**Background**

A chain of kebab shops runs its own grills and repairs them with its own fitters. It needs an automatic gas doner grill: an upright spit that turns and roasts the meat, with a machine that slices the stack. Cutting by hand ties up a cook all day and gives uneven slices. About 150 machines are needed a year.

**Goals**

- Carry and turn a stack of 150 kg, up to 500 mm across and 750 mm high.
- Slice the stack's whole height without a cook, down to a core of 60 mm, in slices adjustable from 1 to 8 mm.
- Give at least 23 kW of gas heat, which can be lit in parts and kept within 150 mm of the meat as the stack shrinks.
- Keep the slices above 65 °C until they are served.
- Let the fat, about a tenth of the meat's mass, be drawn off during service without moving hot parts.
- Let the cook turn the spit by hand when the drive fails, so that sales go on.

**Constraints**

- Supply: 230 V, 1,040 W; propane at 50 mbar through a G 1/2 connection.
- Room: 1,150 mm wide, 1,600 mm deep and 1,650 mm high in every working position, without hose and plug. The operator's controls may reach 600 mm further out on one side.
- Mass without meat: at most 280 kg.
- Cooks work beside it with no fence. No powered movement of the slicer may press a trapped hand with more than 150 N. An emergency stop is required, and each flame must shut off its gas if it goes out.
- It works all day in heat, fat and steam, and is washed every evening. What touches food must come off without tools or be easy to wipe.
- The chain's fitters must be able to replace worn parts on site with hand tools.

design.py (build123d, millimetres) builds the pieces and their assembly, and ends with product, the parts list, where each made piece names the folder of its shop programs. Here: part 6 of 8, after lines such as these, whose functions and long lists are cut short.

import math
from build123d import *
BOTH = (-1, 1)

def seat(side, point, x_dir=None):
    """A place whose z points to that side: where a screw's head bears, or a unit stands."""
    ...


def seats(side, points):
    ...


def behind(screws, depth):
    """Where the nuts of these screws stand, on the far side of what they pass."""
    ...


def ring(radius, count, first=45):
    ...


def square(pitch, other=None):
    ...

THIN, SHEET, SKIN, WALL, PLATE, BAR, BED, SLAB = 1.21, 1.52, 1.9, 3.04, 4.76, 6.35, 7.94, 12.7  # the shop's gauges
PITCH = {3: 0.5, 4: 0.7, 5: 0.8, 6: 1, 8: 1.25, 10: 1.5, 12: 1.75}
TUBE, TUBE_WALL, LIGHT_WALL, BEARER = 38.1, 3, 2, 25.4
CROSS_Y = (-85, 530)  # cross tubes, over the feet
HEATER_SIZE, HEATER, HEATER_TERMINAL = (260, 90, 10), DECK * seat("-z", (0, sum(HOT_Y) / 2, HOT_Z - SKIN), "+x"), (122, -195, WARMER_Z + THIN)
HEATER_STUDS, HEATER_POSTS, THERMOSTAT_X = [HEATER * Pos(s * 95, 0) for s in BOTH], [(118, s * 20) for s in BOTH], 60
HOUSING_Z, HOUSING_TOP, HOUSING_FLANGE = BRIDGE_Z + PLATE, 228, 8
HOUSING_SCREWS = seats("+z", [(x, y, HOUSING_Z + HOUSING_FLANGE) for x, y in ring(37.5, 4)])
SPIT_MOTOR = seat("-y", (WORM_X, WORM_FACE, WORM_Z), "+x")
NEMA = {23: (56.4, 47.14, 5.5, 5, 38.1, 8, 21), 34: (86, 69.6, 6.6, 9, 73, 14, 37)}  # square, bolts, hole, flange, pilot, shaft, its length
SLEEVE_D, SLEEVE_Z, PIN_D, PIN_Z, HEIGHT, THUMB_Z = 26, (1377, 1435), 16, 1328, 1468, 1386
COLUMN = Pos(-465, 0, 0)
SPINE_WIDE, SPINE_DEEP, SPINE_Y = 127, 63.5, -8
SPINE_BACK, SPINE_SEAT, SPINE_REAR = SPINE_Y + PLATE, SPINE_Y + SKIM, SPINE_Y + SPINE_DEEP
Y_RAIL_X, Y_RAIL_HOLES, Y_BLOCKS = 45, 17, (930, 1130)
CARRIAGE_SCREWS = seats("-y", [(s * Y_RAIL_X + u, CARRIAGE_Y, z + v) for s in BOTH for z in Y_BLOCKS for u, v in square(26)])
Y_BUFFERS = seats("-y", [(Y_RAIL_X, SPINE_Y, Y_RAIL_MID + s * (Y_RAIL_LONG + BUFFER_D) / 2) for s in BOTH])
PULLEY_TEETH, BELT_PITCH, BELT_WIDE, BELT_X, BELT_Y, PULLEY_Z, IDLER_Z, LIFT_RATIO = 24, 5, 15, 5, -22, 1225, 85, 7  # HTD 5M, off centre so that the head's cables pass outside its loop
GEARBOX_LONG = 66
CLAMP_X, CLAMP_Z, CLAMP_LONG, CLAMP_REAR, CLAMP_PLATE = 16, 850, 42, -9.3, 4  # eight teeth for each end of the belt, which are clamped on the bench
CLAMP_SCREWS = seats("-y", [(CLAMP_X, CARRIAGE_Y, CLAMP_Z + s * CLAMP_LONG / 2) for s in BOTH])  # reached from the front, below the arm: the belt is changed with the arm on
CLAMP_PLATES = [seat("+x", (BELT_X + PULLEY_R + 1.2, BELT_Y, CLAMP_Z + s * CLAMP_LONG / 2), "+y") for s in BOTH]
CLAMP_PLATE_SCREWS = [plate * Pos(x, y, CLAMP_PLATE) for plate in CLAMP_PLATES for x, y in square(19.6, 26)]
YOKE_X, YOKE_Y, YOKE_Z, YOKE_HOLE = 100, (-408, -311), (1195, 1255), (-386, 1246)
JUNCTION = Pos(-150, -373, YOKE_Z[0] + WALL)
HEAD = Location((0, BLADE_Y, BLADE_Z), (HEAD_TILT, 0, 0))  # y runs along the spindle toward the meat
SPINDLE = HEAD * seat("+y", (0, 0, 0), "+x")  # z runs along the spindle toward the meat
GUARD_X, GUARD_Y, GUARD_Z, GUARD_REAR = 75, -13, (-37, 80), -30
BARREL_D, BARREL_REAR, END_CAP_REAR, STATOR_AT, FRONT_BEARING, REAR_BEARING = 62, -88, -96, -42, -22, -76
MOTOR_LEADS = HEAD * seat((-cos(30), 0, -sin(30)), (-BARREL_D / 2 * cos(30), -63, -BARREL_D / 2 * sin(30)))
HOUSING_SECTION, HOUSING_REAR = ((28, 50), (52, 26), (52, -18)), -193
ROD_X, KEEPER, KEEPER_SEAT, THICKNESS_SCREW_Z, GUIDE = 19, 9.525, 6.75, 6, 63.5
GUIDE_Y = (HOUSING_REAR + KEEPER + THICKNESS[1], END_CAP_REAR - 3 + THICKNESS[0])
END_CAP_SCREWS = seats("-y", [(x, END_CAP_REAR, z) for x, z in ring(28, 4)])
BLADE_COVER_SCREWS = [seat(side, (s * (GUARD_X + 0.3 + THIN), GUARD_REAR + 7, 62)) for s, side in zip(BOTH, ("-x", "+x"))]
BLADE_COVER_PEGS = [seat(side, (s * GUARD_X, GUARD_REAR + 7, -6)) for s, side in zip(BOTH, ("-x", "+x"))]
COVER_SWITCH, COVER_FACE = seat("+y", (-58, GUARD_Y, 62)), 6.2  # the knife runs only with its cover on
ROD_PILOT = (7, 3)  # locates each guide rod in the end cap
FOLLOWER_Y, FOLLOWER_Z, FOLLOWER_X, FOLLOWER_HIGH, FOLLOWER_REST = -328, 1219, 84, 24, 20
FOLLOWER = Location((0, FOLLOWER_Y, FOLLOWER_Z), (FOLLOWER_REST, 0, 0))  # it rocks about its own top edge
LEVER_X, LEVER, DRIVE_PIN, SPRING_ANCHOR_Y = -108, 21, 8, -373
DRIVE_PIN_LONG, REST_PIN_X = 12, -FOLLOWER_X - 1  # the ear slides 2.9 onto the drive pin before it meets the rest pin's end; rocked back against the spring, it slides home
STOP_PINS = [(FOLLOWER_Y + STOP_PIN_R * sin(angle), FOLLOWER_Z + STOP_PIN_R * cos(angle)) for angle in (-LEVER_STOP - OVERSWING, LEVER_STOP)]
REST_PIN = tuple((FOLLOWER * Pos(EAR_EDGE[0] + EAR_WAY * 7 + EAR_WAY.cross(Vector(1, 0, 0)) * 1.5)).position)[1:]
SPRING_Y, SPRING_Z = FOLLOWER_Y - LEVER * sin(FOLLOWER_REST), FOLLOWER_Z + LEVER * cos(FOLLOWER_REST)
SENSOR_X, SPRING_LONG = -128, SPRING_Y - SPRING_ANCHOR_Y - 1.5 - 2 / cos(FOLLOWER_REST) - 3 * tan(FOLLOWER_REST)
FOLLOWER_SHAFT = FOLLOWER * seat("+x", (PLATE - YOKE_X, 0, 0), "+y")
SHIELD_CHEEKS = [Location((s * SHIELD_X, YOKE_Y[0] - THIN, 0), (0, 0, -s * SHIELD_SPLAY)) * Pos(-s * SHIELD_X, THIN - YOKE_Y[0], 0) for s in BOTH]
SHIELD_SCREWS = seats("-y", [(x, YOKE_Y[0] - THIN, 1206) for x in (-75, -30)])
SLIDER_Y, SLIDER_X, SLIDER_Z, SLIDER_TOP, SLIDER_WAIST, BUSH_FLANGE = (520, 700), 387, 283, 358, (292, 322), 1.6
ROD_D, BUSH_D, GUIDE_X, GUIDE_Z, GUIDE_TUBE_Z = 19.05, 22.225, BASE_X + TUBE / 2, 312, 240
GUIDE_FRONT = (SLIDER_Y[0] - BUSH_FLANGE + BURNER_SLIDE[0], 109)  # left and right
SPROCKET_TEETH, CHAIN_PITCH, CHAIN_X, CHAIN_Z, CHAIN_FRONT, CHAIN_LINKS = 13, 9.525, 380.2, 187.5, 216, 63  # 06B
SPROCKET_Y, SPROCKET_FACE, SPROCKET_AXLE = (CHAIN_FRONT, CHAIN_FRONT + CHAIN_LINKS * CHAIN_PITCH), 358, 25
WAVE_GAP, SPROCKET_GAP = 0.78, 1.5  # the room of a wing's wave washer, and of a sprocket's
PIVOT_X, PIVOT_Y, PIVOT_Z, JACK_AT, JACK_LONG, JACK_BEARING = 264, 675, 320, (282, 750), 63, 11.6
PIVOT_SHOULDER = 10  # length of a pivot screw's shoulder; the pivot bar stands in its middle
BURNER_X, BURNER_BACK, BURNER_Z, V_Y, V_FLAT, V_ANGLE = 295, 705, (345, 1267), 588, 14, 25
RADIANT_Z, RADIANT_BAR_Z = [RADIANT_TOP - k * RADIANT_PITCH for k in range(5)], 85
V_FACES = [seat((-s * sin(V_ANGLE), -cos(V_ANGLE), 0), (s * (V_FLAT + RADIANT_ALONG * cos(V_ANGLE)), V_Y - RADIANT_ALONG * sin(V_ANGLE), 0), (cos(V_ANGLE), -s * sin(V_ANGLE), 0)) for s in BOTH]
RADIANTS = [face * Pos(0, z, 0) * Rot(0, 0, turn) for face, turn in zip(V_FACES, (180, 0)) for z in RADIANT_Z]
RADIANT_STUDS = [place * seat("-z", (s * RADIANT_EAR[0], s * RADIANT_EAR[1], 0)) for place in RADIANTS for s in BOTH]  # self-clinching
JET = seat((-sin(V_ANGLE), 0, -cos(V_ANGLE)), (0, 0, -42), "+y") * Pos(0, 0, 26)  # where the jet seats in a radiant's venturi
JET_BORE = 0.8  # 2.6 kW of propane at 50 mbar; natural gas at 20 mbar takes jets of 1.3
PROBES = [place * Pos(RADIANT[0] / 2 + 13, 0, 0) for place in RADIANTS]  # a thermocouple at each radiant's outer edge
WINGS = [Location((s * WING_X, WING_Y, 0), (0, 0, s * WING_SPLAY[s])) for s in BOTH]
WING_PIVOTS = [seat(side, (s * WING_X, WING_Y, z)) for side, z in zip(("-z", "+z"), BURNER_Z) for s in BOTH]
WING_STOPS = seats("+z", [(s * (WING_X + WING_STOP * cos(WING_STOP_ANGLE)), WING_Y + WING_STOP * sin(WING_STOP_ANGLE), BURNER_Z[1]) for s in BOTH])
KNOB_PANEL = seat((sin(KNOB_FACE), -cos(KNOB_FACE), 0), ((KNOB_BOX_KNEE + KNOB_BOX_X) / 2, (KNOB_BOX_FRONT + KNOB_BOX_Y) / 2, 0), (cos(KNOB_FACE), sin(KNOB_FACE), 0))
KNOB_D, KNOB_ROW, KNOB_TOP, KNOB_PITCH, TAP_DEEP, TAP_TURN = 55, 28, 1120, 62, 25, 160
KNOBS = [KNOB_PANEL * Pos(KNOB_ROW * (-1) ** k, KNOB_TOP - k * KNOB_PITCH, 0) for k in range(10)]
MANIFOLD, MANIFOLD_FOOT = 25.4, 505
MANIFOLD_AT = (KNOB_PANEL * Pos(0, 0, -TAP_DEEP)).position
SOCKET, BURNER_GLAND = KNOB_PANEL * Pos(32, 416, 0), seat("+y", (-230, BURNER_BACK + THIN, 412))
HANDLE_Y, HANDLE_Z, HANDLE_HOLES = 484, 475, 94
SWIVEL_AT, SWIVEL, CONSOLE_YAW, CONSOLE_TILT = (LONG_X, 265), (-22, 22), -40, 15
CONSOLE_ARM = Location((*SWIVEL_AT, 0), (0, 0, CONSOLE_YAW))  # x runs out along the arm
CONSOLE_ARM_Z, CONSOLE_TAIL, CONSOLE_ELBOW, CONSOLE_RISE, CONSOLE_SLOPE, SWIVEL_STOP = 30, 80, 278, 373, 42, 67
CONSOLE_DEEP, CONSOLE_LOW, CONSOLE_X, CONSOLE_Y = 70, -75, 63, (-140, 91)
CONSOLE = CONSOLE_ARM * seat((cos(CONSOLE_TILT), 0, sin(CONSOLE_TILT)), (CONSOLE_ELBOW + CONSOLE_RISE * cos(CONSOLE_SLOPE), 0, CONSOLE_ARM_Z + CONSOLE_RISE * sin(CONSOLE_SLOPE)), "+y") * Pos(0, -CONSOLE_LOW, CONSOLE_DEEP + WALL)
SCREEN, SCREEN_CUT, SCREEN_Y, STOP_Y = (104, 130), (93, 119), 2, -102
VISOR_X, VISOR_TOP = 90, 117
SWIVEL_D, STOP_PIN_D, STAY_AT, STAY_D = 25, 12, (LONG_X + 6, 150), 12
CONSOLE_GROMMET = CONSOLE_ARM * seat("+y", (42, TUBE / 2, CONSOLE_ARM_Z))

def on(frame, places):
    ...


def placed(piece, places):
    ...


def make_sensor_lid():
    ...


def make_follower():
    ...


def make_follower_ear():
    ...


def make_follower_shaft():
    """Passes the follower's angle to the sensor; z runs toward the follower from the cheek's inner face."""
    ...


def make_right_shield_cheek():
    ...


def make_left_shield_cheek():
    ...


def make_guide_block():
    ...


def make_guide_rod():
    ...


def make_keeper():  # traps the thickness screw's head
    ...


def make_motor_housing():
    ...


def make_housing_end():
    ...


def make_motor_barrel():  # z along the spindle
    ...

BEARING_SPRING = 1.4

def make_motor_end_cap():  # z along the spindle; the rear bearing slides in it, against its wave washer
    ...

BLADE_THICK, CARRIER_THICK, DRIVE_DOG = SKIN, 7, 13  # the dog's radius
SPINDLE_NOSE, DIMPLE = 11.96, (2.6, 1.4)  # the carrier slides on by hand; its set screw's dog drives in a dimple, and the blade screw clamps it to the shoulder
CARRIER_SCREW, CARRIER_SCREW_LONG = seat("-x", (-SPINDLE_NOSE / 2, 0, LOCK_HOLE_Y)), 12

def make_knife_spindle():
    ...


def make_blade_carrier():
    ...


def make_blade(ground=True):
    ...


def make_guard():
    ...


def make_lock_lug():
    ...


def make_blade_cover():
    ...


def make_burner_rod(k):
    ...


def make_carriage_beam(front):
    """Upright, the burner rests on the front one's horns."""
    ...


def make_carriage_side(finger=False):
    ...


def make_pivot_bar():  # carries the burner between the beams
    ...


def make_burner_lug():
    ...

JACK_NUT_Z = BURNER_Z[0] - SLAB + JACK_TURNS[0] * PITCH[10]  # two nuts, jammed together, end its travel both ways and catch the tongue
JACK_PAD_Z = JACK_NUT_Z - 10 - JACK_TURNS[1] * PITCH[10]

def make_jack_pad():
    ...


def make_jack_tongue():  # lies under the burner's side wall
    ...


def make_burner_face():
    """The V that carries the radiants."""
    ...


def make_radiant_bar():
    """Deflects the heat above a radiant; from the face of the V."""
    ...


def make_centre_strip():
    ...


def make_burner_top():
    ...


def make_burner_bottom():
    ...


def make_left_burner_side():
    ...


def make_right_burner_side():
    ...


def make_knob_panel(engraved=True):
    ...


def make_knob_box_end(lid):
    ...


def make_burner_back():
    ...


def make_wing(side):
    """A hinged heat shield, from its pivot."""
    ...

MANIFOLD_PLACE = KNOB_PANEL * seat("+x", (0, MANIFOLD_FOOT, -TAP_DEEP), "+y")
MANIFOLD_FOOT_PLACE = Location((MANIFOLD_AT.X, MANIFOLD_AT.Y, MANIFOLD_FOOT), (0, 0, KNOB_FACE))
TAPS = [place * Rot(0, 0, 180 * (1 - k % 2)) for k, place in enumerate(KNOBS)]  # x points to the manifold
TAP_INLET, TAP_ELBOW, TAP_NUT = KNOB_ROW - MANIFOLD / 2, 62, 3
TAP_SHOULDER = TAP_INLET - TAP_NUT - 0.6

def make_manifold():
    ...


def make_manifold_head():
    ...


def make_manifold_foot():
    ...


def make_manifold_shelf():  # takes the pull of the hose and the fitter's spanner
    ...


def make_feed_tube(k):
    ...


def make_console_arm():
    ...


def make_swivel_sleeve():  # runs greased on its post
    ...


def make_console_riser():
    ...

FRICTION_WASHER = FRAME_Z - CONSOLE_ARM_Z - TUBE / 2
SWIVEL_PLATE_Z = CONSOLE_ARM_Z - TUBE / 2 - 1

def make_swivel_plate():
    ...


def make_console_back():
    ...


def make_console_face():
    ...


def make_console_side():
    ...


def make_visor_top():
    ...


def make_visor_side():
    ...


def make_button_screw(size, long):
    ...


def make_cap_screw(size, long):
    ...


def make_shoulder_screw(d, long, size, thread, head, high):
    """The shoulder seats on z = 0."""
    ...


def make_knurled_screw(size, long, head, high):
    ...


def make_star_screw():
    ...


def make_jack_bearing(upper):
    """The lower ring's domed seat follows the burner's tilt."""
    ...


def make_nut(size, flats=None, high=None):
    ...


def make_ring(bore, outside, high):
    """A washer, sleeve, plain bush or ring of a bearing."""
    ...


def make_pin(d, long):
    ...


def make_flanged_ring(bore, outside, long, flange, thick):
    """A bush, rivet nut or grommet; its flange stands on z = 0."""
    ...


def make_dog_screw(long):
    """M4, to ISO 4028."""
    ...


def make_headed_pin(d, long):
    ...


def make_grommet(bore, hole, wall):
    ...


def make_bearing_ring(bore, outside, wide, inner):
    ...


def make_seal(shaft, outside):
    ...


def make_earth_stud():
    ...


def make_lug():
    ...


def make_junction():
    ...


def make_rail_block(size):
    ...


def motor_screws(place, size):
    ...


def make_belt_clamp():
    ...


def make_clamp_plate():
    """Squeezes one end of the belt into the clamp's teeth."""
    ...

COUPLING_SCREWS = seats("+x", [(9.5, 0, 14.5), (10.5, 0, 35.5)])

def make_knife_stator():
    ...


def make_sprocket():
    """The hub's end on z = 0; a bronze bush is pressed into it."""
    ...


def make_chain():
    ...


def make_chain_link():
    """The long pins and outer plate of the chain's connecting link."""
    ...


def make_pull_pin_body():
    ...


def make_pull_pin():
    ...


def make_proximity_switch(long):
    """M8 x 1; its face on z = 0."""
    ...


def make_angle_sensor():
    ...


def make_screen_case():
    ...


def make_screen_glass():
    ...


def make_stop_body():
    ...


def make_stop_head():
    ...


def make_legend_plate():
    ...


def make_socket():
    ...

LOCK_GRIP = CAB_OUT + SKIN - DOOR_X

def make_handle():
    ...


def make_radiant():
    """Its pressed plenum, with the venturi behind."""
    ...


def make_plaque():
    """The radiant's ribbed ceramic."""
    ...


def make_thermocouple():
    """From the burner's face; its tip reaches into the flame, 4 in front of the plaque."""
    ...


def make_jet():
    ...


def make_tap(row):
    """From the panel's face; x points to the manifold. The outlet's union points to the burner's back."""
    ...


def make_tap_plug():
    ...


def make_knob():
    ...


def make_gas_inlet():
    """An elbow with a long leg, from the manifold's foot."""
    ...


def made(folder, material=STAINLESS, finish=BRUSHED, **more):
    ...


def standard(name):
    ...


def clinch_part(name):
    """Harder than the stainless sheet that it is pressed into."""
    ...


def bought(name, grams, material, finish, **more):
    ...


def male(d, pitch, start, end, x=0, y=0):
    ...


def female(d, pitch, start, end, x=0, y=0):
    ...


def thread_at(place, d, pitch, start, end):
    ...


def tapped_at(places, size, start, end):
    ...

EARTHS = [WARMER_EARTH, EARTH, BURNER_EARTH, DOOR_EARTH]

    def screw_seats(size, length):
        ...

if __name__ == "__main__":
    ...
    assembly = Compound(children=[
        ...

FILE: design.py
        SHIELD_CHEEKS[1] * make_right_shield_cheek(),  # Right shield cheek-1
        SHIELD_CHEEKS[0] * make_left_shield_cheek(),  # Left shield cheek-1
        *placed(make_knurled_screw(4, 6, 12, 4), SHIELD_SCREWS),  # Shield screw
        *placed(make_rail_block(15), [COLUMN * seat("-y", (s * Y_RAIL_X, SPINE_SEAT, z), "+z") for s in BOTH for z in Y_BLOCKS]),  # Lift block
        *placed(make_ring(4.3, 9, 0.8), on(COLUMN, CARRIAGE_SCREWS)),  # Carriage washer
        *placed(make_cap_screw(4, 12), [COLUMN * screw * Pos(0, 0, 0.8) for screw in CARRIAGE_SCREWS]),  # Carriage screw
        COLUMN * make_belt_clamp(),  # Belt clamp-1
        *placed(make_cap_screw(4, 16), on(COLUMN, CLAMP_SCREWS)),  # Clamp screw
        *placed(make_clamp_plate(), on(COLUMN, CLAMP_PLATES)),  # Clamp plate
        *placed(make_button_screw(3, 14), on(COLUMN, CLAMP_PLATE_SCREWS)),  # Clamp plate screw
        JUNCTION * make_junction(),  # Head junction-1
        Location() * make_sensor_lid(),  # Sensor lid-1
        seat("+x", (SENSOR_X, FOLLOWER_Y, FOLLOWER_Z)) * make_angle_sensor(),  # Angle sensor-1
        *placed(make_nut(12, 17, 4), [seat(side, (x, FOLLOWER_Y, FOLLOWER_Z), "+z") for side, x in (("+x", SENSOR_X), ("-x", SENSOR_X - WALL))]),  # Sensor nut
        seat("+x", (PLATE - YOKE_X, FOLLOWER_Y, FOLLOWER_Z)) * make_flanged_ring(8, 10, 5.5, 15, 1),  # Follower bush-1
        *placed(make_pin(3, 16), seats("-x", [*[(PLATE - YOKE_X, y, z) for y, z in STOP_PINS], (REST_PIN_X, *REST_PIN)])),  # Stop pin
        seat("-x", (PLATE - YOKE_X, SPRING_ANCHOR_Y, SPRING_Z)) * make_headed_pin(3, 16),  # Spring anchor-1
        seat("+x", (PLATE - YOKE_X, *YOKE_HOLE)) * make_flanged_ring(4, 7.06, PLATE + 1, 9, 1.5),  # Yoke grommet-1
        seat("+y", (LEVER_X, SPRING_ANCHOR_Y + 1.5, SPRING_Z)) * make_ring(4.6, 6, SPRING_LONG),  # Follower spring-1
        seat("+x", (YOKE_X, FOLLOWER_Y, FOLLOWER_Z)) * make_pull_pin_body(),  # Pull pin body-1
        seat("-x", (YOKE_X - PLATE, FOLLOWER_Y, FOLLOWER_Z)) * make_nut(12, 15, 2.8),  # Pull pin nut-1
        seat("+x", (YOKE_X, FOLLOWER_Y, FOLLOWER_Z)) * make_pull_pin(),  # Pull pin-1
        HEAD * make_guide_block(),  # Guide block-1
        *placed(make_ring(10.01, 12, 15), [HEAD * seat("+y", (s * ROD_X, y, 0)) for s in BOTH for y in (GUIDE_Y[0], GUIDE_Y[1] - 15)] + [Pos(0, 0, PIN_Z)]),  # Guide bush
        FOLLOWER * make_follower(),  # Follower-1
        *placed(make_follower_ear(), [FOLLOWER * Pos(x, 0, 0) for x in (-FOLLOWER_X - WALL, FOLLOWER_X)]),  # Follower ear
        FOLLOWER_SHAFT * make_follower_shaft(),  # Follower shaft-1
        FOLLOWER_SHAFT * Pos(-DRIVE_PIN, 0, 1.1) * make_pin(3, DRIVE_PIN_LONG),  # Drive pin-1
        FOLLOWER_SHAFT * Pos(0, 0, LEVER_X + YOKE_X - PLATE + 2) * make_ring(8.1, 12, 5),  # Follower spacer-1
        FOLLOWER * Pos(LEVER_X, 0, -4) * make_headed_pin(4, 30),  # Lever-1
        seat("+x", (SENSOR_X + 6, FOLLOWER_Y, FOLLOWER_Z)) * make_pin(6, 3),  # Sensor magnet-1
        HEAD * COVER_SWITCH * Pos(0, 0, COVER_FACE - THIN - 3 - GUARD_Y) * make_pin(6, 3),  # Magnet-1
        HEAD * make_motor_housing(),  # Motor housing-1
        HEAD * make_housing_end(),  # Housing end-1
        HEAD * make_keeper(),  # Keeper-1
        *placed(make_button_screw(4, 20), [HEAD * seat("-y", (s * ROD_X, HOUSING_REAR - WALL, 0)) for s in BOTH]),  # Keeper screw
        *placed(make_guide_rod(), [SPINDLE * Pos(s * ROD_X, 0, END_CAP_REAR) for s in BOTH]),  # Guide rod
        HEAD * seat("-y", (0, HOUSING_REAR + 6, THICKNESS_SCREW_Z)) * make_cap_screw(6, 25),  # Thickness screw-1
        HEAD * seat("-y", (0, HOUSING_REAR + KEEPER_SEAT, THICKNESS_SCREW_Z)) * make_ring(6.4, 12, 0.5),  # Thickness washer-1
        SPINDLE * make_motor_barrel(),  # Motor barrel-1
        SPINDLE * make_motor_end_cap(),  # Motor end cap-1
        *placed(make_cap_screw(3, 16), on(HEAD, END_CAP_SCREWS)),  # End cap screw
        SPINDLE * Pos(0, 0, STATOR_AT) * make_knife_stator(),  # Knife stator-1
        SPINDLE * Pos(0, 0, STATOR_AT - 16) * make_ring(26, 33.8, 16),  # Knife rotor-1
        SPINDLE * Pos(0, 0, FRONT_BEARING - 9) * make_bearing_ring(15, 32, 9, False),  # Front bearing outer ring-1
        SPINDLE * Pos(0, 0, FRONT_BEARING - 9) * make_bearing_ring(15, 32, 9, True),  # Front bearing inner ring-1
        SPINDLE * Pos(0, 0, REAR_BEARING - 8) * make_bearing_ring(12, 28, 8, False),  # Rear bearing outer ring-1
        SPINDLE * Pos(0, 0, REAR_BEARING - 8) * make_bearing_ring(12, 28, 8, True),  # Rear bearing inner ring-1
        SPINDLE * Pos(0, 0, REAR_BEARING - 8 - BEARING_SPRING) * make_ring(23, 27.6, BEARING_SPRING),  # Bearing spring-1
        MOTOR_LEADS * make_flanged_ring(5, 8, 5, 11, 12),  # Motor gland-1
        SPINDLE * Pos(0, 0, GUARD_Y - 7) * make_seal(15, 26),  # Knife seal-1
        HEAD * make_guard(),  # Guard-1
        HEAD * make_lock_lug(),  # Lock lug-1
        HEAD * COVER_SWITCH * Pos(0, 0, 12) * make_proximity_switch(30),  # Cover switch-1
        HEAD * make_blade_cover(),  # Blade cover-1
        *placed(make_knurled_screw(4, 8, 20, 6), on(HEAD, BLADE_COVER_SCREWS)),  # Cover knurled screw
        *placed(make_cap_screw(4, 6), on(HEAD, BLADE_COVER_PEGS) + WING_STOPS),  # Cap screw M4x6
        SPINDLE * make_knife_spindle(),  # Knife spindle-1
        SPINDLE * make_blade_carrier(),  # Blade carrier-1
        SPINDLE * CARRIER_SCREW * Pos(0, 0, CARRIER_SCREW_LONG - DIMPLE[1]) * make_dog_screw(CARRIER_SCREW_LONG),  # Carrier screw-1
        SPINDLE * Pos(DRIVE_DOG, 0, -6.4) * make_pin(4, 6),  # Drive dog-1
        SPINDLE * make_blade(),  # Blade-1
        SPINDLE * make_knurled_screw(6, 10, 20, 4),  # Blade screw-1
        seat("+y", (-GUIDE_X, GUIDE_FRONT[0], GUIDE_Z)) * make_burner_rod(0),  # Left rod-1
        seat("+y", (GUIDE_X, GUIDE_FRONT[1], GUIDE_Z)) * make_burner_rod(1),  # Right rod-1
        *placed(make_shoulder_screw(10, SPROCKET_AXLE, 8, 13, 16, 7), [seat("+x", (SPROCKET_FACE, y, CHAIN_Z)) for y in SPROCKET_Y]),  # Sprocket axle
        *placed(make_nut(8, 13, 4), [seat("-x", (SPROCKET_FACE - PLATE, y, CHAIN_Z)) for y in SPROCKET_Y]),  # Sprocket nut
        *placed(make_ring(10.5, 20, SPROCKET_GAP), [seat("+x", (SPROCKET_FACE, y, CHAIN_Z)) for y in SPROCKET_Y]),  # Sprocket washer
        *placed(make_sprocket(), [seat("+x", (SPROCKET_FACE + SPROCKET_GAP, y, CHAIN_Z), "+y") for y in SPROCKET_Y]),  # Sprocket
        Location() * make_chain(),  # Chain-1
        Location() * make_chain_link(),  # Chain link-1
        Pos(0, SLIDER_Y[0], 0) * make_carriage_beam(True),  # Front beam-1
        Pos(0, SLIDER_Y[1], 0) * make_carriage_beam(False),  # Rear beam-1
        Pos(-SLIDER_X - WALL, 0, 0) * make_carriage_side(),  # Left carriage side-1
        Pos(SLIDER_X, 0, 0) * make_carriage_side(True),  # Right carriage side-1
        *placed(make_pivot_bar(), [Pos(s * (PIVOT_X + PIVOT_SHOULDER / 2) - BED / 2, 0, 0) for s in BOTH]),  # Pivot bar
        Location() * make_jack_pad(),  # Jack pad-1
        *placed(make_flanged_ring(ROD_D + 0.08, BUSH_D + 0.03, 11.1, 28.6, BUSH_FLANGE), [seat(side, (s * GUIDE_X, y, GUIDE_Z)) for s in BOTH for side, y in (("-y", SLIDER_Y[0]), ("+y", SLIDER_Y[1] + BAR))]),  # Carriage bush
        Location() * make_burner_bottom(),  # Burner bottom-1
        Location() * make_burner_face(),  # Burner face-1
        Location() * make_burner_top(),  # Burner top-1
        Location() * make_left_burner_side(),  # Left burner side-1
        Location() * make_right_burner_side(),  # Right burner side-1
        Location() * make_centre_strip(),  # Centre strip-1
        *placed(make_radiant_bar(), [face * Pos(shift, z + RADIANT_BAR_Z, 0) for face, shift in zip(V_FACES, (-6, 0)) for z in RADIANT_Z]),  # Radiant bar
        Location() * make_knob_panel(),  # Knob panel-1
        Location() * make_knob_box_end(True),  # Knob box lid-1
        Location() * make_knob_box_end(False),  # Knob box floor-1
        *placed(make_burner_lug(), [Pos(x, 0, 0) for x in (-PIVOT_X, PIVOT_X - SLAB)]),  # Burner lug
        Location() * make_jack_tongue(),  # Jack tongue-1
        *placed(make_pin(4, 8), RADIANT_STUDS),  # Radiant stud
        MANIFOLD_PLACE * make_manifold(),  # Manifold-1
        KNOB_PANEL * make_manifold_head(),  # Manifold head-1
        MANIFOLD_FOOT_PLACE * make_manifold_foot(),  # Manifold foot-1
        KNOB_PANEL * make_manifold_shelf(),  # Manifold shelf-1
        *placed(make_earth_stud(), EARTHS[:3]),  # Earth stud
        *placed(make_lug(), EARTHS),  # Earth lug
        *placed(make_nut(6), [stud * Pos(0, 0, 0.8) for stud in EARTHS] + on(COLUMN, behind(Y_BUFFERS, PLATE))),  # Nut M6
        Pos(MANIFOLD_AT.X, MANIFOLD_AT.Y, 0) * make_gas_inlet(),  # Gas inlet-1
        *placed(make_shoulder_screw(10, PIVOT_SHOULDER, 8, 13, 16, 7), [seat((s, 0, 0), (s * PIVOT_X, PIVOT_Y, PIVOT_Z)) for s in BOTH]),  # Pivot screw
        Pos(*JACK_AT, BURNER_Z[0] + JACK_BEARING) * make_star_screw(),  # Jack screw-1
        Pos(*JACK_AT, BURNER_Z[0]) * make_jack_bearing(True),  # Jack ring-1
        Pos(*JACK_AT, BURNER_Z[0]) * make_jack_bearing(False),  # Jack seat-1
        *placed(make_nut(10, 16, 5), seats("-z", [(*JACK_AT, JACK_NUT_Z - down) for down in (0, 5)])),  # Jack nut
        *placed(make_radiant(), RADIANTS),  # Radiant
        *placed(make_plaque(), RADIANTS),  # Plaque
        *placed(make_thermocouple(), PROBES),  # Thermocouple
        *placed(make_nut(6, 10, 3), behind(PROBES, SKIN)),  # Thermocouple nut
        *placed(make_jet(), [radiant * JET for radiant in RADIANTS]),  # Jet

        *placed(make_tap(1), TAPS[::2]),  # Rear tap
        *placed(make_tap(-1), TAPS[1::2]),  # Front tap
        *placed(make_tap_plug(), KNOBS),  # Tap plug
        *placed(make_nut(10, 14, TAP_NUT), [tap * seat("-x", (TAP_INLET, 0, -TAP_DEEP), "+y") for tap in TAPS]),  # Tap lock nut
        *placed(make_nut(12, 15, 2.5), KNOBS),  # Tap panel nut
        *placed(make_knob(), KNOBS),  # Knob
        Location() * make_feed_tube(0),  # Feed tube A-1
        Location() * make_feed_tube(1),  # Feed tube B-1
        Location() * make_feed_tube(2),  # Feed tube C-1
        Location() * make_feed_tube(3),  # Feed tube D-1
        Location() * make_feed_tube(4),  # Feed tube E-1
        Location() * make_feed_tube(5),  # Feed tube F-1
        Location() * make_feed_tube(6),  # Feed tube G-1
        Location() * make_feed_tube(7),  # Feed tube H-1
        Location() * make_feed_tube(8),  # Feed tube J-1
        Location() * make_feed_tube(9),  # Feed tube K-1
        Location() * make_burner_back(),  # Burner back-1
        SOCKET * make_socket(),  # Socket-1
        seat("+x", (BURNER_X, HANDLE_Y, HANDLE_Z), "+y") * make_handle(),  # Handle-1
        WINGS[0] * make_wing(-1),  # Left wing-1
        WINGS[1] * make_wing(1),  # Right wing-1
        *placed(make_shoulder_screw(5, WAVE_GAP + SHEET, 4, 7, 9, 3), WING_PIVOTS),  # Wing pivot
        *placed(make_ring(5.3, 10, 0.5), WING_PIVOTS),  # Wing washer
        Location() * make_swivel_plate(),  # Swivel plate-1
        Pos(*SWIVEL_AT, CONSOLE_ARM_Z + TUBE / 2) * make_ring(25.3, 36, FRICTION_WASHER),  # Upper friction washer-1
        Pos(*SWIVEL_AT, SWIVEL_PLATE_Z) * make_ring(25.3, 36, 1),  # Lower friction washer-1
        CONSOLE_ARM * Pos(-CONSOLE_TAIL, 0, CONSOLE_ARM_Z) * make_console_arm(),  # Console arm-1
        Pos(*SWIVEL_AT, CONSOLE_ARM_Z - TUBE / 2) * make_swivel_sleeve(),  # Swivel sleeve-1
        CONSOLE_ARM * Pos(-SWIVEL_STOP, 0, CONSOLE_ARM_Z - TUBE / 2) * make_pin(STOP_PIN_D, 50),  # Swivel stop-1
        CONSOLE_ARM * Location((CONSOLE_ELBOW, 0, CONSOLE_ARM_Z), (0, -CONSOLE_SLOPE, 0)) * make_console_riser(),  # Console riser-1
        CONSOLE * make_console_back(),  # Console back-1
        CONSOLE * make_visor_top(),  # Visor top-1
        *placed(make_visor_side(), [CONSOLE * Pos(x, 0, 0) for x in (-VISOR_X, VISOR_X - SHEET)]),  # Visor side
        CONSOLE * make_console_face(),  # Console face-1
        *placed(make_console_side(), [CONSOLE * Pos(x, 0, 0) for x in (-CONSOLE_X, CONSOLE_X - SKIN)]),  # Console side
        CONSOLE_GROMMET * make_grommet(10, 14, LIGHT_WALL),  # Console grommet-1
        CONSOLE * Pos(0, SCREEN_Y, 0) * make_screen_case(),  # Screen case-1
        CONSOLE * Pos(0, SCREEN_Y, 0) * make_screen_glass(),  # Screen glass-1
        CONSOLE * Pos(0, STOP_Y, 0) * make_legend_plate(),  # Legend plate-1
        CONSOLE * Pos(0, STOP_Y, 1) * make_stop_body(),  # Stop body-1
        CONSOLE * Pos(0, STOP_Y, 1) * make_stop_head(),  # Stop head-1
        CONSOLE * seat("-z", (0, STOP_Y, -SKIN)) * make_nut(22, 27, 5),  # Stop nut-1
                *placed(make_button_screw(3, 5), screw_seats(3, 5)),  # Screw M3x5
                *placed(make_button_screw(3, 6), screw_seats(3, 6)),  # Screw M3x6
                *placed(make_button_screw(3, 8), screw_seats(3, 8)),  # Screw M3x8
                *placed(make_button_screw(4, 5), screw_seats(4, 5)),  # Screw M4x5
                *placed(make_button_screw(4, 6), screw_seats(4, 6)),  # Screw M4x6
                *placed(make_button_screw(4, 8), screw_seats(4, 8)),  # Screw M4x8
                *placed(make_button_screw(4, 10), screw_seats(4, 10)),  # Screw M4x10
                *placed(make_button_screw(4, 35), screw_seats(4, 35)),  # Screw M4x35
                *placed(make_button_screw(5, 8), screw_seats(5, 8)),  # Screw M5x8
                *placed(make_button_screw(5, 12), screw_seats(5, 12)),  # Screw M5x12
                *placed(make_button_screw(6, 10), screw_seats(6, 10)),  # Screw M6x10
                *placed(make_button_screw(6, 12), screw_seats(6, 12)),  # Screw M6x12
                *placed(make_button_screw(8, 12), screw_seats(8, 12)),  # Screw M8x12
                *placed(make_button_screw(8, 20), screw_seats(8, 20)),  # Screw M8x20
    ])

    FEED_TUBES = [f"Feed tube {letter}-1" for letter in "ABCDEFGHJK"]
    TAP_NAMES = [f"{row} tap-{k}" for k in range(1, 6) for row in ("Rear", "Front")]
    TAP_THREADS = [{**male(10, 1, 0, 0), "from": [TAP_SHOULDER, 0, -TAP_DEEP], "to": [TAP_INLET + 5, 0, -TAP_DEEP]}, male(12, 1, -SKIN, 3)]
    COVERED_SCREWS = [f"Lift rail screw-{k}" for k in (12, 15, 29, 32)]  # the blocks are pushed aside for these
    product = {
        "name": "Automatic gas doner grill with slicing robot",
        "yearly": 150,
        "pieces": {
            # base
            "Cross tube": made("cross_tube"),
            "Frame boss": made("frame_boss"),
            "Left long tube": made("left_long_tube"),
            "Right long tube": made("right_long_tube"),
            "Swivel post": made("swivel_post"),
            "Swivel stay": made("swivel_stay"),
            "Quadrant": made("quadrant"),
            "Foot plate": made("foot_plate"),
            "Right side": made("right_side"),
            "Left side": made("left_side"),
            "Side lip": made("side_lip"),
            "Front panel": made("front_panel"),
            "Hot plate": made("hot_plate"),
            "Hot plate end": made("hot_plate_end"),
            "Heater stud": bought("weld stud M5 x 16", 2.5, "stainless steel 304", "stainless steel", threads=[male(5, 0.8, 0, 16)]),
            "Bulkhead": made("bulkhead"),
            "Bearer": made("bearer"),
            "Bed": made("bed"),
            "Bridge": made("bridge"),
            "Duct": made("duct"),
            "Left guide tube": made("left_guide_tube"),
            "Right guide tube": made("right_guide_tube"),
            "Guide ear": made("guide_ear"),
            "Cabinet boss": made("cabinet_boss"),
            "Front sprocket bracket": made("front_sprocket_bracket"),
            "Rear sprocket bracket": made("rear_sprocket_bracket"),
            "Chain guard": made("chain_guard"),
            "Foot": bought("levelling foot M12 x 50, base 50", 24, "PA6", "black plastic"),
            "Foot stem": bought("levelling foot M12 x 50, base 50", 60, "stainless steel", "stainless steel", threads=[male(12, 1.75, 0, 50)]),
            "Foot nut": standard("ISO4035 M12"),
            "Rear panel": made("rear_panel"),
            "Clinch nut M4": clinch_part("CLINCH M4"),
            "Service cover": made("service_cover"),
            "Blanking plug": bought("hole plug 14, nickel plated", 2, "PA6", "chrome"),
            "Trough": made("trough", finish="black paint"),
            "Drag chain end": bought("end link with strain relief, for a drag chain 22 x 22 of radius 53, 330 long", 30, "PA6", "black plastic"),
            "Large clip": bought("P-clip 17, band 12, rubber-lined, M5", 9, "stainless steel", "stainless steel"),
            "Warmer box": made("warmer_box"),
            "Warmer end": made("warmer_end"),
            "Warmer frame": made("warmer_frame"),
            "Warmer gasket": bought("self-adhesive foam strip 10 x 4.5, silicone sponge for 200 C, closed cell", 14, "foam", "grey rubber"),
            "Warmer gland": standard("GLAND M12"),
            "Warmer gland nut": standard("ISO4035 M12x1.5"),
            "Heater": bought("cast-in heating plate 260 x 90, 230 V 640 W", 680, "aluminium", "aluminium", threads=[female(4, 0.7, HEATER_SIZE[2], HEATER_SIZE[2] - 7, THERMOSTAT_X)]),
            "Heater nut": standard("ISO4032 M5"),
            "Thermostat": bought("bimetal thermostat 100 C with thermal cut-out 150 C, M4 stud", 8, "aluminium", "aluminium", threads=[male(4, 0.7, 0, -5)]),
            "Heater terminal": bought("ceramic terminal block, 3 poles, 230 V 16 A, with a foot for M5", 16, "ceramic", "white paint"),
            # deck and tray
            "Deck": made("deck"),
            "Deck rib": made("deck_rib"),
            "Deck strip": made("deck_strip"),
            "Deck dam": made("deck_dam"),
            "Deck collar": made("deck_collar"),
            "Tray": made("tray"),
            "Spout": made("spout"),
            "Drain plug": made("drain_plug"),
            "Drawer runner": made("drawer_runner"),
            "Fat drawer": made("fat_drawer"),
            "Drawer side": made("drawer_side"),
            "Drawer baffle": made("drawer_baffle"),
            "Tray stop": made("tray_stop"),
            "Right tray end": made("right_tray_end"),
            "Left tray end": made("left_tray_end"),
            "Front flare": made("front_flare"),
            "Side flare": made("side_flare"),
            "Strainer": made("strainer"),
            # spit drive
            "Spit housing": made("spit_housing"),
            "Cap screw M6x25": standard("ISO4762 M6x25"),
            "Thrust seat": bought("thrust ball bearing 51104", 20, "steel", "steel"),
            "Thrust ring": bought("thrust ball bearing 51104", 18, "steel", "steel"),
            "Spit bearing outer ring": standard("BEARING 6005"),
            "Spit bearing inner ring": standard("BEARING 6005"),
            "Bearing spacer": made("bearing_spacer"),
            "Spit seal": bought("shaft seal 25 x 47 x 7 FKM", 14, "rubber FKM", "black rubber"),
            "Worm case": bought("worm reducer 040, 50:1, hollow shaft 18, NEMA 34 input", 1500, "aluminium", "aluminium", threads=tapped_at(HOUSING_SCREWS, 6, HOUSING_FLANGE + PLATE, 28) + tapped_at(motor_screws(SPIT_MOTOR, 34), 6, 9, 21)),
            "Worm wheel": bought("worm reducer 040, 50:1, hollow shaft 18, NEMA 34 input", 560, "brass", "brass"),
            "Worm": bought("worm reducer 040, 50:1, hollow shaft 18, NEMA 34 input", 240, "steel", "steel"),
            "Spit motor": bought("stepper motor NEMA 34 x 80, 4.5 N m, 48 V 4.2 A", 1750, "steel", "black paint"),
            "Spit rotor": bought("stepper motor NEMA 34 x 80, 4.5 N m, 48 V 4.2 A", 550, "steel", "steel"),
            "Spit motor screw": standard("ISO4762 M6x18"),
            "Spit shaft": made("spit_shaft"),
            "Spit key": bought("parallel key DIN 6885 6 x 6 x 40", 11, "steel", "steel"),
            "Shaft washer": bought("large washer 6.4 x 24 x 1.6", 5, "stainless steel", "stainless steel"),
            "Hub": made("hub"),
            "Hub pin": bought("slotted spring pin ISO 8752 5 x 40, heavy duty, stainless", 4, "stainless steel", "stainless steel"),
            "Hub cap": made("hub_cap"),
            "Cap set screw": standard("ISO4026 M4x8"),
            "Drive ball": standard("BALL 10"),
            "Centre ball": standard("BALL 8"),
            "Spit foot": made("spit_foot"),
            "Plate seat": made("plate_seat"),
            "Spit bar": made("spit_bar"),
            "Spit tip": made("spit_tip"),
            "Large meat plate": made("large_meat_plate"),
            "Small meat plate": made("small_meat_plate"),
            "Meat": bought("doner meat stack", 27000, "meat", "#c0782c paint", prop=True),
            # top arm and holder
            "Post": made("post"),
            "Top slope": made("top_slope"),
            "Top beam": made("top_beam"),
            "Top arm cap": made("top_arm_cap"),
            "Post spacer": made("post_spacer"),
            "Post stay": made("post_stay"),
            "Holder pad": made("holder_pad"),
            "Holder stud": bought("weld stud M8 x 16", 6, "stainless steel 304", "stainless steel", threads=[male(8, 1.25, 0, 16)]),
            "Holder plate": made("holder_plate"),
            "Holder sleeve": made("holder_sleeve"),
            "Holder washer": standard("ISO7089 M8"),
            "Dome nut": standard("DIN1587 M8"),
            "Holder pin": made("holder_pin"),
            "Thumb screw": bought("thumb screw M5 x 16", 17, "stainless steel", "stainless steel", threads=[male(5, 0.8, 0, -16)]),
            "Post nut": standard("ISO4032 M8"),
            # cabinet
            "Cabinet wall": made("cabinet_wall"),
            "Cabinet roof": made("cabinet_roof"),
            "Cabinet floor": made("cabinet_floor"),
            "Doubler": made("doubler"),
            "Corner pad": made("corner_pad"),
            "Lintel": made("lintel"),
            "Long rim": made("long_rim"),
            "Short rim": made("short_rim"),
            "Cabinet cover": made("cabinet_cover"),
            "Cowl": made("cowl"),
            "Baffle": made("baffle"),
            "Plate standoff": clinch_part("STANDOFF M5x14"),
            "Mounting plate": made("mounting_plate"),
            "Main board": made("main_board", "FR4", finish="green plastic"),
            "Board post": bought("hexagon standoff M3 x 10, male and female", 2, "brass", "brass", threads=[male(3, 0.5, 0, -5), female(3, 0.5, 10, 5.2)]),
            "Stepper driver": bought("stepper driver 20 to 80 V, 5.6 A, with encoder input and alarm output", 280, "aluminium", "black paint"),
            "Knife driver": bought("brushless driver 20 to 80 V, 5 A and 10 A at peak, Hall inputs and braking", 280, "aluminium", "black paint"),
            "Brake chopper": bought("brake chopper with resistor 5 ohm, clamps at 54 V, 50 W and 580 W at peak", 260, "aluminium", "black paint"),
            "Drive supply": bought("enclosed power supply 230 V to 48 V 500 W, 750 W for 3 s", 1300, "aluminium", "aluminium", threads=[female(4, 0.7, 0, 6, x, y) for x, y in square(150, 50)]),
            "Logic supply": bought("enclosed power supply 230 V to 24 V 108 W", 340, "aluminium", "aluminium", threads=[female(3, 0.5, 0, 6, x, y) for x, y in square(105, 77)]),
            "Warmer relay": bought("solid state relay 24 V input, 230 V 10 A", 100, "PA6", "black plastic"),
            "DIN rail": bought("top hat rail 35 x 7.5, EN 60715", 75, "steel", "zinc steel"),
            "Terminals": bought("terminal blocks 2.5 mm2 with earth terminal, for DIN rail", 70, "PA6", "light grey plastic"),
            "Breaker": bought("two-pole circuit breaker 230 V 10 A with 30 mA residual current trip, main switch and fuse", 220, "PA6", "light grey plastic"),
            "Mains filter": bought("mains filter 230 V 10 A, for DIN rail", 200, "PA6", "light grey plastic"),
            "Contactor": bought("contactor 9 A, coil 24 V", 320, "PA6", "light grey plastic"),
            "Safety relay": bought("emergency stop safety relay 24 V, with monitored reset, instant contacts and contacts delayed 0.5 s", 180, "PA6", "yellow plastic"),
            "End bracket": bought("end bracket for DIN rail, with M3 screw", 8, "PA6", "light grey plastic", threads=[female(3, 0.5, 19, 7.55)]),
            "End bracket screw": standard("ISO4762 M3x20"),
            "Mains inlet": bought("appliance inlet IEC 60320 C20, 230 V 16 A", 20, "PA6", "black plastic"),
            "Clinch nut M3": clinch_part("CLINCH M3"),
            "Gland": standard("GLAND M16"),
            "Gland nut": standard("ISO4035 M16x1.5"),
            "Fixed leaf": bought("butt hinge 44 x 42, zinc, with stop at 180 degrees", 28, "zinc", "black paint"),
            "Door leaf": bought("butt hinge 44 x 42, zinc, with stop at 180 degrees", 22, "zinc", "black paint"),
            "Nut M4": standard("ISO4032 M4"),
            "Door": made("door"),
            "Door gasket": bought("self-adhesive foam strip 10 x 8, EPDM, closed cell", 28, "foam", "black rubber"),
            "Fan plate": made("fan_plate"),
            "Door filter": bought("filter mat 120 x 120 x 3", 3, "felt", "yellow felt"),
            "Fan spacer": bought("round spacer M4 x 3, outside 7", 0.6, "stainless steel", "stainless steel"),
            "Door fan": bought("fan 120 x 25, 24 V 4 W", 160, "PA6", "black plastic"),
            "Finger guard": bought("finger guard for a fan of 120", 20, "PA6", "black plastic"),
            "Lock barrel": bought("quarter turn cam lock 19 with its own stops and detent", 25, "zinc", "black paint", threads=[male(19, 1, 0, -20)]),
            "Lock nut": bought("panel nut M19 x 1", 4, "steel", "steel", threads=[female(19, 1, 0, 4)]),
            "Lock plug": bought("quarter turn cam lock 19 with its own stops and detent", 20, "zinc", "black paint", threads=[female(5, 0.8, -LOCK_GRIP - 1.9, 7 - LOCK_GRIP)]),
            "Lock tongue": bought("tongue 45 with ramps, for a square of 8", 20, "steel", "steel"),
            "Tongue screw": standard("ISO7380 M5x6"),
            # approach slide
            "Approach rail": bought("profile rail guide, size 20", 1120, "steel", "steel"),
            "Approach rail screw": standard("ISO4762 M5x16"),
            "Buffer": bought("stop post 15 x 25, steel with a urethane jacket, M6 stud", 26, "steel", "black rubber", threads=[male(6, 1, 0, -10)]),
            "Home switch": bought("inductive proximity switch M8, 24 V", 20, "stainless steel", "stainless steel", threads=[male(8, 1, 0, -50)]),
            "Switch nut": standard("ISO4035 M8x1"),
            "Floating support": bought("bearing block BF12, floating", 300, "steel", "blackened steel"),
            "Fixed support": bought("bearing block BK12, with two angular contact bearings", 410, "steel", "blackened steel"),
            "Support screw": standard("ISO4762 M6x40"),
            "Ball screw": bought("ball screw 16 x 16 with flanged nut, ends machined", 960, "steel", "steel", threads=[male(12, 1, CROSS_Y[1] + 12.5, CROSS_Y[1] + 23.5)]),
            "Screw lock nut": bought("self-locking bearing nut M12 x 1", 8, "steel", "steel", threads=[female(12, 1, 0, 6)]),
            "Coupling": bought("beam coupling 8 to 10", 32, "aluminium", "aluminium", threads=tapped_at(COUPLING_SCREWS, 4, -1.5, 6)),
            "Coupling screw": standard("ISO4026 M4x6"),
            "Approach motor bracket": made("approach_motor_bracket"),
            "Motor bracket screw": standard("ISO4762 M6x12"),
            "Approach motor": bought("stepper motor NEMA 23 x 41, 0.5 N m, 48 V 2 A, with encoder", 460, "steel", "black paint"),
            "Approach rotor": bought("stepper motor NEMA 23 x 41, 0.5 N m, 48 V 2 A, with encoder", 100, "steel", "steel"),
            "Approach motor screw": standard("ISO4762 M5x10"),
            # column
            "Saddle": made("saddle"),
            "Chain lug": made("chain_lug"),
            "Spine": made("spine"),
            "Torque tube": made("torque_tube"),
            "Spine tie": made("spine_tie"),
            "Cleat": made("cleat"),
            "Column head": made("column_head"),
            "Approach block": bought("profile rail guide, size 20", 300, "steel", "steel", threads=[female(5, 0.8, 30, 23, x, y) for x, y in square(36, 32)]),
            "Saddle screw": standard("ISO4762 M5x18"),
            "Nut bracket": made("nut_bracket"),
            "Nut bracket foot": made("nut_bracket_foot"),
            "Ball nut": bought("ball screw 16 x 16 with flanged nut, ends machined", 220, "steel", "steel"),
            "Ball nut screw": standard("ISO4762 M5x20"),
            "Lift rail": bought("profile rail guide, size 15", 1460, "steel", "steel"),
            "Lift rail screw": standard("ISO4762 M4x14"),
            "Small clip": bought("P-clip 13, band 12, rubber-lined, M5", 7, "stainless steel", "stainless steel"),
            "Gearbox case": bought("planetary gearbox 60, 7:1, NEMA 23 input", 620, "aluminium", "aluminium", threads=[female(5, 0.8, 0, -10, x, y) for x, y in ring(26, 4)] + [female(5, 0.8, -GEARBOX_LONG, 12 - GEARBOX_LONG, x, y) for x, y in square(NEMA[23][1])]),
            "Gearbox output": bought("planetary gearbox 60, 7:1, NEMA 23 input", 260, "steel", "steel"),
            "Gearbox input": bought("planetary gearbox 60, 7:1, NEMA 23 input", 40, "steel", "steel"),
            "Lift motor": bought("stepper motor NEMA 23 x 76, 1.9 N m, 48 V 2.8 A, with power-off brake 24 V 2 N m and encoder", 1260, "steel", "black paint"),
            "Lift rotor": bought("stepper motor NEMA 23 x 76, 1.9 N m, 48 V 2.8 A, with power-off brake 24 V 2 N m and encoder", 250, "steel", "steel"),
            "Lift motor screw": standard("ISO4762 M5x14"),
            "Pulley": bought("timing pulley HTD 5M, 24 teeth, keyed bore 14", 60, "aluminium", "aluminium"),
            "Idler": bought("idler pulley HTD 5M, 24 teeth, on a ball bearing stud M10", 40, "aluminium", "aluminium"),
            "Idler axle": bought("idler pulley HTD 5M, 24 teeth, on a ball bearing stud M10", 70, "steel", "steel", threads=[male(10, 1.5, BELT_Y - SPINE_Y, BELT_Y - SPINE_Y - 20)]),
            "Idler washer": bought("large washer ISO 7093 M10, 30 x 2.5", 12, "stainless steel", "stainless steel"),
            "Idler nut": standard("ISO4032 M10"),
            "Belt": bought("open timing belt HTD 5M 15, steel cord, 2400 long", 140, "rubber", "black rubber", flexible=True),
            "Left shell": made("left_shell"),
            "Right shell": made("right_shell"),
            "Middle strip": made("middle_strip"),
            "Intake roof": made("intake_roof"),
            "Intake cheek": made("intake_cheek"),
            "Column back": made("column_back"),
            "Motor hood": made("motor_hood"),
            "Hood cheek": made("hood_cheek"),
            "Slot lip": bought("rubber angle profile 10 x 10 x 1.5, EPDM", 42, "rubber EPDM", "black rubber"),
            "Column cap": made("column_cap"),
            "Fan": bought("fan 60 x 25, 24 V 2 W", 64, "PA6", "black plastic"),
            "Fan filter": bought("filter mat 60 x 60 x 3", 1, "felt", "yellow felt"),
            "Grille": made("grille"),
            # lift carriage, arm and head
            "Lift carriage": made("lift_carriage"),
            "Cable finger": made("cable_finger"),
            "Notched blade": made("notched_blade"),
            "Bracket blade": made("bracket_blade"),
            "Bracket web": made("bracket_web"),
            "Bracket lid": made("bracket_lid"),
            "Arm": made("arm"),
            "Fan box": made("fan_box"),
            "Fan bulkhead": made("fan_bulkhead"),
            "Fan box end": made("fan_box_end"),
            "Crossbar": made("crossbar"),
            "Crossbar flange": made("crossbar_flange"),
            "Sensor box": made("sensor_box"),
            "Sensor plate": made("sensor_plate"),
            "Yoke": made("yoke"),
            "Air duct": made("air_duct"),
            "Cradle": made("cradle"),
            "Cradle end": made("cradle_end"),
            "Shield": made("shield"),
            "Right shield cheek": made("right_shield_cheek"),
            "Left shield cheek": made("left_shield_cheek"),
            "Shield screw": bought("knurled screw M4 x 6", 4, "stainless steel", "stainless steel", threads=[male(4, 0.7, 0, -6)]),
            "Lift block": bought("profile rail guide, size 15", 180, "steel", "steel", threads=[female(4, 0.7, 28, 22, x, y) for x, y in square(26)]),
            "Carriage washer": standard("ISO7089 M4"),
            "Carriage screw": standard("ISO4762 M4x12"),
            "Belt clamp": bought("toothed clamp block for both ends of a belt HTD 5M 15", 75, "aluminium", "aluminium", threads=tapped_at(CLAMP_PLATE_SCREWS, 3, CLAMP_PLATE + 1.77, 16) + tapped_at(CLAMP_SCREWS, 4, BAR, BAR + 13)),
            "Clamp screw": standard("ISO4762 M4x16"),
            "Clamp plate": bought("clamp plate 41 x 25 for a belt HTD 5M 15", 11, "aluminium", "aluminium"),
            "Clamp plate screw": standard("ISO7380 M3x14"),
            "Head junction": bought("terminal block, 18 poles, 48 V 16 A", 14, "PA6", "green plastic"),
            "Sensor lid": made("sensor_lid"),
            "Angle sensor": bought("magnetic angle sensor M12, 24 V, 0 to 10 V out", 30, "stainless steel", "stainless steel", threads=[male(12, 1, -14, 4.5)]),
            "Sensor nut": bought("panel nut M12 x 1", 4, "stainless steel", "stainless steel", threads=[female(12, 1, 0, 4)]),
            "Follower bush": bought("flanged composite bush 8 x 10 x 5.5", 2, "brass", "brass"),
            "Stop pin": bought("hardened dowel pin 3 m6 x 16, stainless, ISO 8734", 0.9, "stainless steel 420", "stainless steel"),
            "Spring anchor": bought("grooved pin with round head 3 x 16, ISO 8746", 1, "stainless steel", "stainless steel"),
            "Yoke grommet": bought("nylon cable bush 4 in 7", 0.3, "PA6", "black plastic"),
            "Follower spring": made("follower_spring"),
            "Pull pin body": bought("index plunger M12 x 1.5, pin 6, with spring and ball knob", 45, "stainless steel", "stainless steel", threads=[male(12, 1.5, 0, -PLATE - 2.8)]),
            "Pull pin nut": bought("hex lock nut M12 x 1.5, 15 across flats, 2.8 high", 2, "stainless steel", "stainless steel", threads=[female(12, 1.5, 0, 2.8)]),
            "Pull pin": bought("index plunger M12 x 1.5, pin 6, with spring and ball knob", 30, "stainless steel", "stainless steel"),
            "Guide block": made("guide_block"),
            "Guide bush": bought("wrapped bush 10 x 12 x 15", 4, "brass", "brass"),
            "Follower": made("follower"),
            "Follower ear": made("follower_ear"),
            "Follower shaft": made("follower_shaft"),
            "Drive pin": bought("hardened dowel pin 3 m6 x 12, stainless, ISO 8734", 0.7, "stainless steel 420", "stainless steel"),
            "Follower spacer": bought("spacer sleeve 8.1 x 12 x 5", 2, "stainless steel", "stainless steel"),
            "Lever": bought("grooved pin with round head 4 x 30, ISO 8746", 3, "stainless steel", "stainless steel"),
            "Sensor magnet": bought("disc magnet 6 x 3, magnetised across, neodymium N35H, for an angle sensor on its axis", 0.6, "neodymium", "chrome"),
            "Magnet": standard("MAGNET 6x3"),
            # knife
            "Motor housing": made("motor_housing"),
            "Housing end": made("housing_end"),
            "Keeper": made("keeper"),
            "Keeper screw": standard("ISO7380 M4x20"),
            "Guide rod": made("guide_rod", threads=[male(6, 1, ROD_PILOT[1] + 2, ROD_PILOT[1] + 9)]),
            "Thickness screw": standard("ISO4762 M6x25"),
            "Thickness washer": standard("DIN137 M6"),
            "Motor barrel": made("motor_barrel"),
            "Motor end cap": made("motor_end_cap", threads=[female(6, 1, END_CAP_REAR + ROD_PILOT[1] + 0.5, END_CAP_REAR + ROD_PILOT[1] + 11, s * ROD_X) for s in BOTH]),
            "End cap screw": standard("ISO4762 M3x16"),
            "Knife stator": bought("frameless brushless motor 50 x 14 with Hall sensors and thermistor, 48 V 150 W, 0.42 N m and 1.3 at peak", 112, "steel", "copper"),
            "Knife rotor": bought("frameless brushless motor 50 x 14 with Hall sensors and thermistor, 48 V 150 W, 0.42 N m and 1.3 at peak", 49, "steel", "steel"),
            "Front bearing outer ring": standard("BEARING 6002"),
            "Front bearing inner ring": standard("BEARING 6002"),
            "Rear bearing outer ring": standard("BEARING 6001"),
            "Rear bearing inner ring": standard("BEARING 6001"),
            "Bearing spring": bought("three-wave spring washer 23 x 27.6, 40 N at a height of 1.4", 0.4, "spring steel", "steel"),
            "Motor gland": bought("cable gland M8 x 1.25, cable 3.5 to 5, IP68", 5, "stainless steel", "stainless steel", threads=[male(8, 1.25, 0, -5)]),
            "Knife seal": bought("shaft seal 15 x 26 x 7 FKM", 4, "rubber FKM", "black rubber"),
            "Guard": made("guard"),
            "Lock lug": made("lock_lug"),
            "Cover switch": bought("magnetic safety switch M8, 24 V, two contacts", 10, "stainless steel", "stainless steel", threads=[male(8, 1, 0, -30)]),
            "Blade cover": made("blade_cover"),
            "Cover knurled screw": bought("knurled screw M4 x 8", 14, "stainless steel", "stainless steel", threads=[male(4, 0.7, 0, -8)]),
            "Cap screw M4x6": standard("ISO4762 M4x6"),  # the blade cover's two pegs, and the wings' two stops
            "Knife spindle": made("knife_spindle"),
            "Blade carrier": made("blade_carrier"),
            "Drive dog": standard("ISO2338 4x6"),
            "Carrier screw": bought("set screw with dog point ISO 4028 M4 x 12", 0.8, "stainless steel", "stainless steel", threads=[male(4, 0.7, 0, 2.6 - CARRIER_SCREW_LONG)]),
            "Blade": made("blade", "stainless steel 420"),
            "Blade screw": bought("knurled screw M6 x 10", 12, "stainless steel", "stainless steel", threads=[male(6, 1, 0, -10)]),
            # burner guides and carriage
            "Left rod": made("left_rod"),
            "Right rod": made("right_rod"),
            "Sprocket axle": bought("shoulder screw 10 x 25, M8", 28, "stainless steel", "stainless steel", threads=[male(8, 1.25, 0, -13)]),
            "Sprocket nut": standard("ISO4035 M8"),
            "Sprocket washer": bought("three-wave spring washer 10.5 x 20 x 0.3, 100 N at a height of 1.5", 0.6, "spring steel", "stainless steel"),
            "Sprocket": bought("sprocket 06B, 13 teeth, with bronze bush 10", 110, "steel", "steel"),
            "Chain": bought("roller chain 06B-1", 545, "stainless steel", "stainless steel"),
            "Chain link": bought("connecting link 06B with extended pins", 2, "stainless steel", "stainless steel"),
            "Front beam": made("front_beam"),
            "Rear beam": made("rear_beam"),
            "Left carriage side": made("left_carriage_side"),
            "Right carriage side": made("right_carriage_side"),
            "Pivot bar": made("pivot_bar"),
            "Jack pad": made("jack_pad", threads=[female(10, PITCH[10], JACK_PAD_Z - SLAB, JACK_PAD_Z, *JACK_AT)]),
            "Carriage bush": bought("flanged composite bush 3/4 x 7/8 x 1/2 inch, PTFE lined", 13, "steel", "steel"),
            # burner
            "Burner bottom": made("burner_bottom"),
            "Burner face": made("burner_face"),
            "Burner top": made("burner_top"),
            "Left burner side": made("left_burner_side"),
            "Right burner side": made("right_burner_side"),
            "Centre strip": made("centre_strip"),
            "Radiant bar": made("radiant_bar"),
            "Knob panel": made("knob_panel"),
            "Knob box lid": made("knob_box_lid"),
            "Knob box floor": made("knob_box_floor"),
            "Burner lug": made("burner_lug"),
            "Jack tongue": made("jack_tongue"),
            "Radiant stud": clinch_part("STUD M4x8"),
            "Manifold": made("manifold"),
            "Manifold head": made("manifold_head"),
            "Manifold foot": made("manifold_foot"),
            "Manifold shelf": made("manifold_shelf"),
            "Earth stud": bought("flanged weld stud M6 x 16, protective earth", 4, "stainless steel 304", "stainless steel", threads=[male(6, 1, 0, 15)]),
            "Earth lug": bought("ring terminal M6, 2.5 mm2", 1, "brass", "brass"),
            "Nut M6": standard("ISO4032 M6"),
            "Gas inlet": bought("gas elbow G 1/2 with union nut and long leg", 260, "brass", "brass", threads=[male(20.955, 1.814, MANIFOLD_FOOT - SLAB, MANIFOLD_FOOT - 0.5)]),
            "Pivot screw": bought("shoulder screw 10 x 10, M8, ISO 7379", 20, "stainless steel", "stainless steel", threads=[male(8, 1.25, 0, -13)]),
            "Jack screw": bought("star knob 50, M10 x 63 stud, DIN 6336", 72, "steel", "black plastic", threads=[male(10, 1.5, 0, -JACK_LONG)]),
            "Jack ring": bought("thrust ball bearing 53200 with sphered seat", 14, "steel", "steel"),
            "Jack seat": bought("thrust ball bearing 53200 with sphered seat", 15, "steel", "steel"),
            "Jack nut": standard("ISO4035 M10"),
            "Radiant": bought("infrared gas radiant 2.66 kW with ceramic plaque", 620, "stainless steel", "stainless steel", threads=[thread_at(JET, 10, 1, 0, 5)]),
            "Plaque": bought("infrared gas radiant 2.66 kW with ceramic plaque", 330, "ceramic", "#ffa21e paint"),
            "Thermocouple": bought("flame failure thermocouple M6 x 0.75, with copper lead", 9, "stainless steel", "stainless steel", threads=[male(6, 0.75, 0, -12)]),
            "Thermocouple nut": standard("ISO4035 M6x0.75"),
            "Jet": bought(f"gas jet M10 x 1, bore {JET_BORE}, with compression union 1/4 inch", 16, "brass", "brass", threads=[male(10, 1, 0, -5)]),
            "Rear tap": bought("gas tap for 130 C, push 4 and turn, with flame failure magnet, its own return spring and stops, M10 x 1, compression outlet 1/4 inch", 85, "brass", "brass", threads=TAP_THREADS),
            "Front tap": bought("gas tap for 130 C, push 4 and turn, with flame failure magnet, its own return spring and stops, M10 x 1, compression outlet 1/4 inch", 85, "brass", "brass", threads=TAP_THREADS),
            "Tap plug": bought("gas tap for 130 C, push 4 and turn, with flame failure magnet, its own return spring and stops, M10 x 1, compression outlet 1/4 inch", 15, "brass", "brass"),
            "Tap lock nut": bought("sealing lock nut M10 x 1, 14 across flats, 3 high", 2, "brass", "brass", threads=[female(10, 1, 0, TAP_NUT)]),
            "Tap panel nut": bought("panel nut M12 x 1, 15 across flats, 2.5 high", 2, "brass", "brass", threads=[female(12, 1, 0, 2.5)]),
            "Knob": bought("gas knob 55, push-on, recessed, for a flatted spindle 6", 30, "PA6-GF30", "black plastic"),
            "Feed tube A": made("feed_tube_a", "copper", finish="copper"),
            "Feed tube B": made("feed_tube_b", "copper", finish="copper"),
            "Feed tube C": made("feed_tube_c", "copper", finish="copper"),
            "Feed tube D": made("feed_tube_d", "copper", finish="copper"),
            "Feed tube E": made("feed_tube_e", "copper", finish="copper"),
            "Feed tube F": made("feed_tube_f", "copper", finish="copper"),
            "Feed tube G": made("feed_tube_g", "copper", finish="copper"),
            "Feed tube H": made("feed_tube_h", "copper", finish="copper"),
            "Feed tube J": made("feed_tube_j", "copper", finish="copper"),
            "Feed tube K": made("feed_tube_k", "copper", finish="copper"),
            "Burner back": made("burner_back"),
            "Socket": bought("panel socket 230 V 16 A with lid, IP54", 55, "PA6", "#1447c8 plastic"),
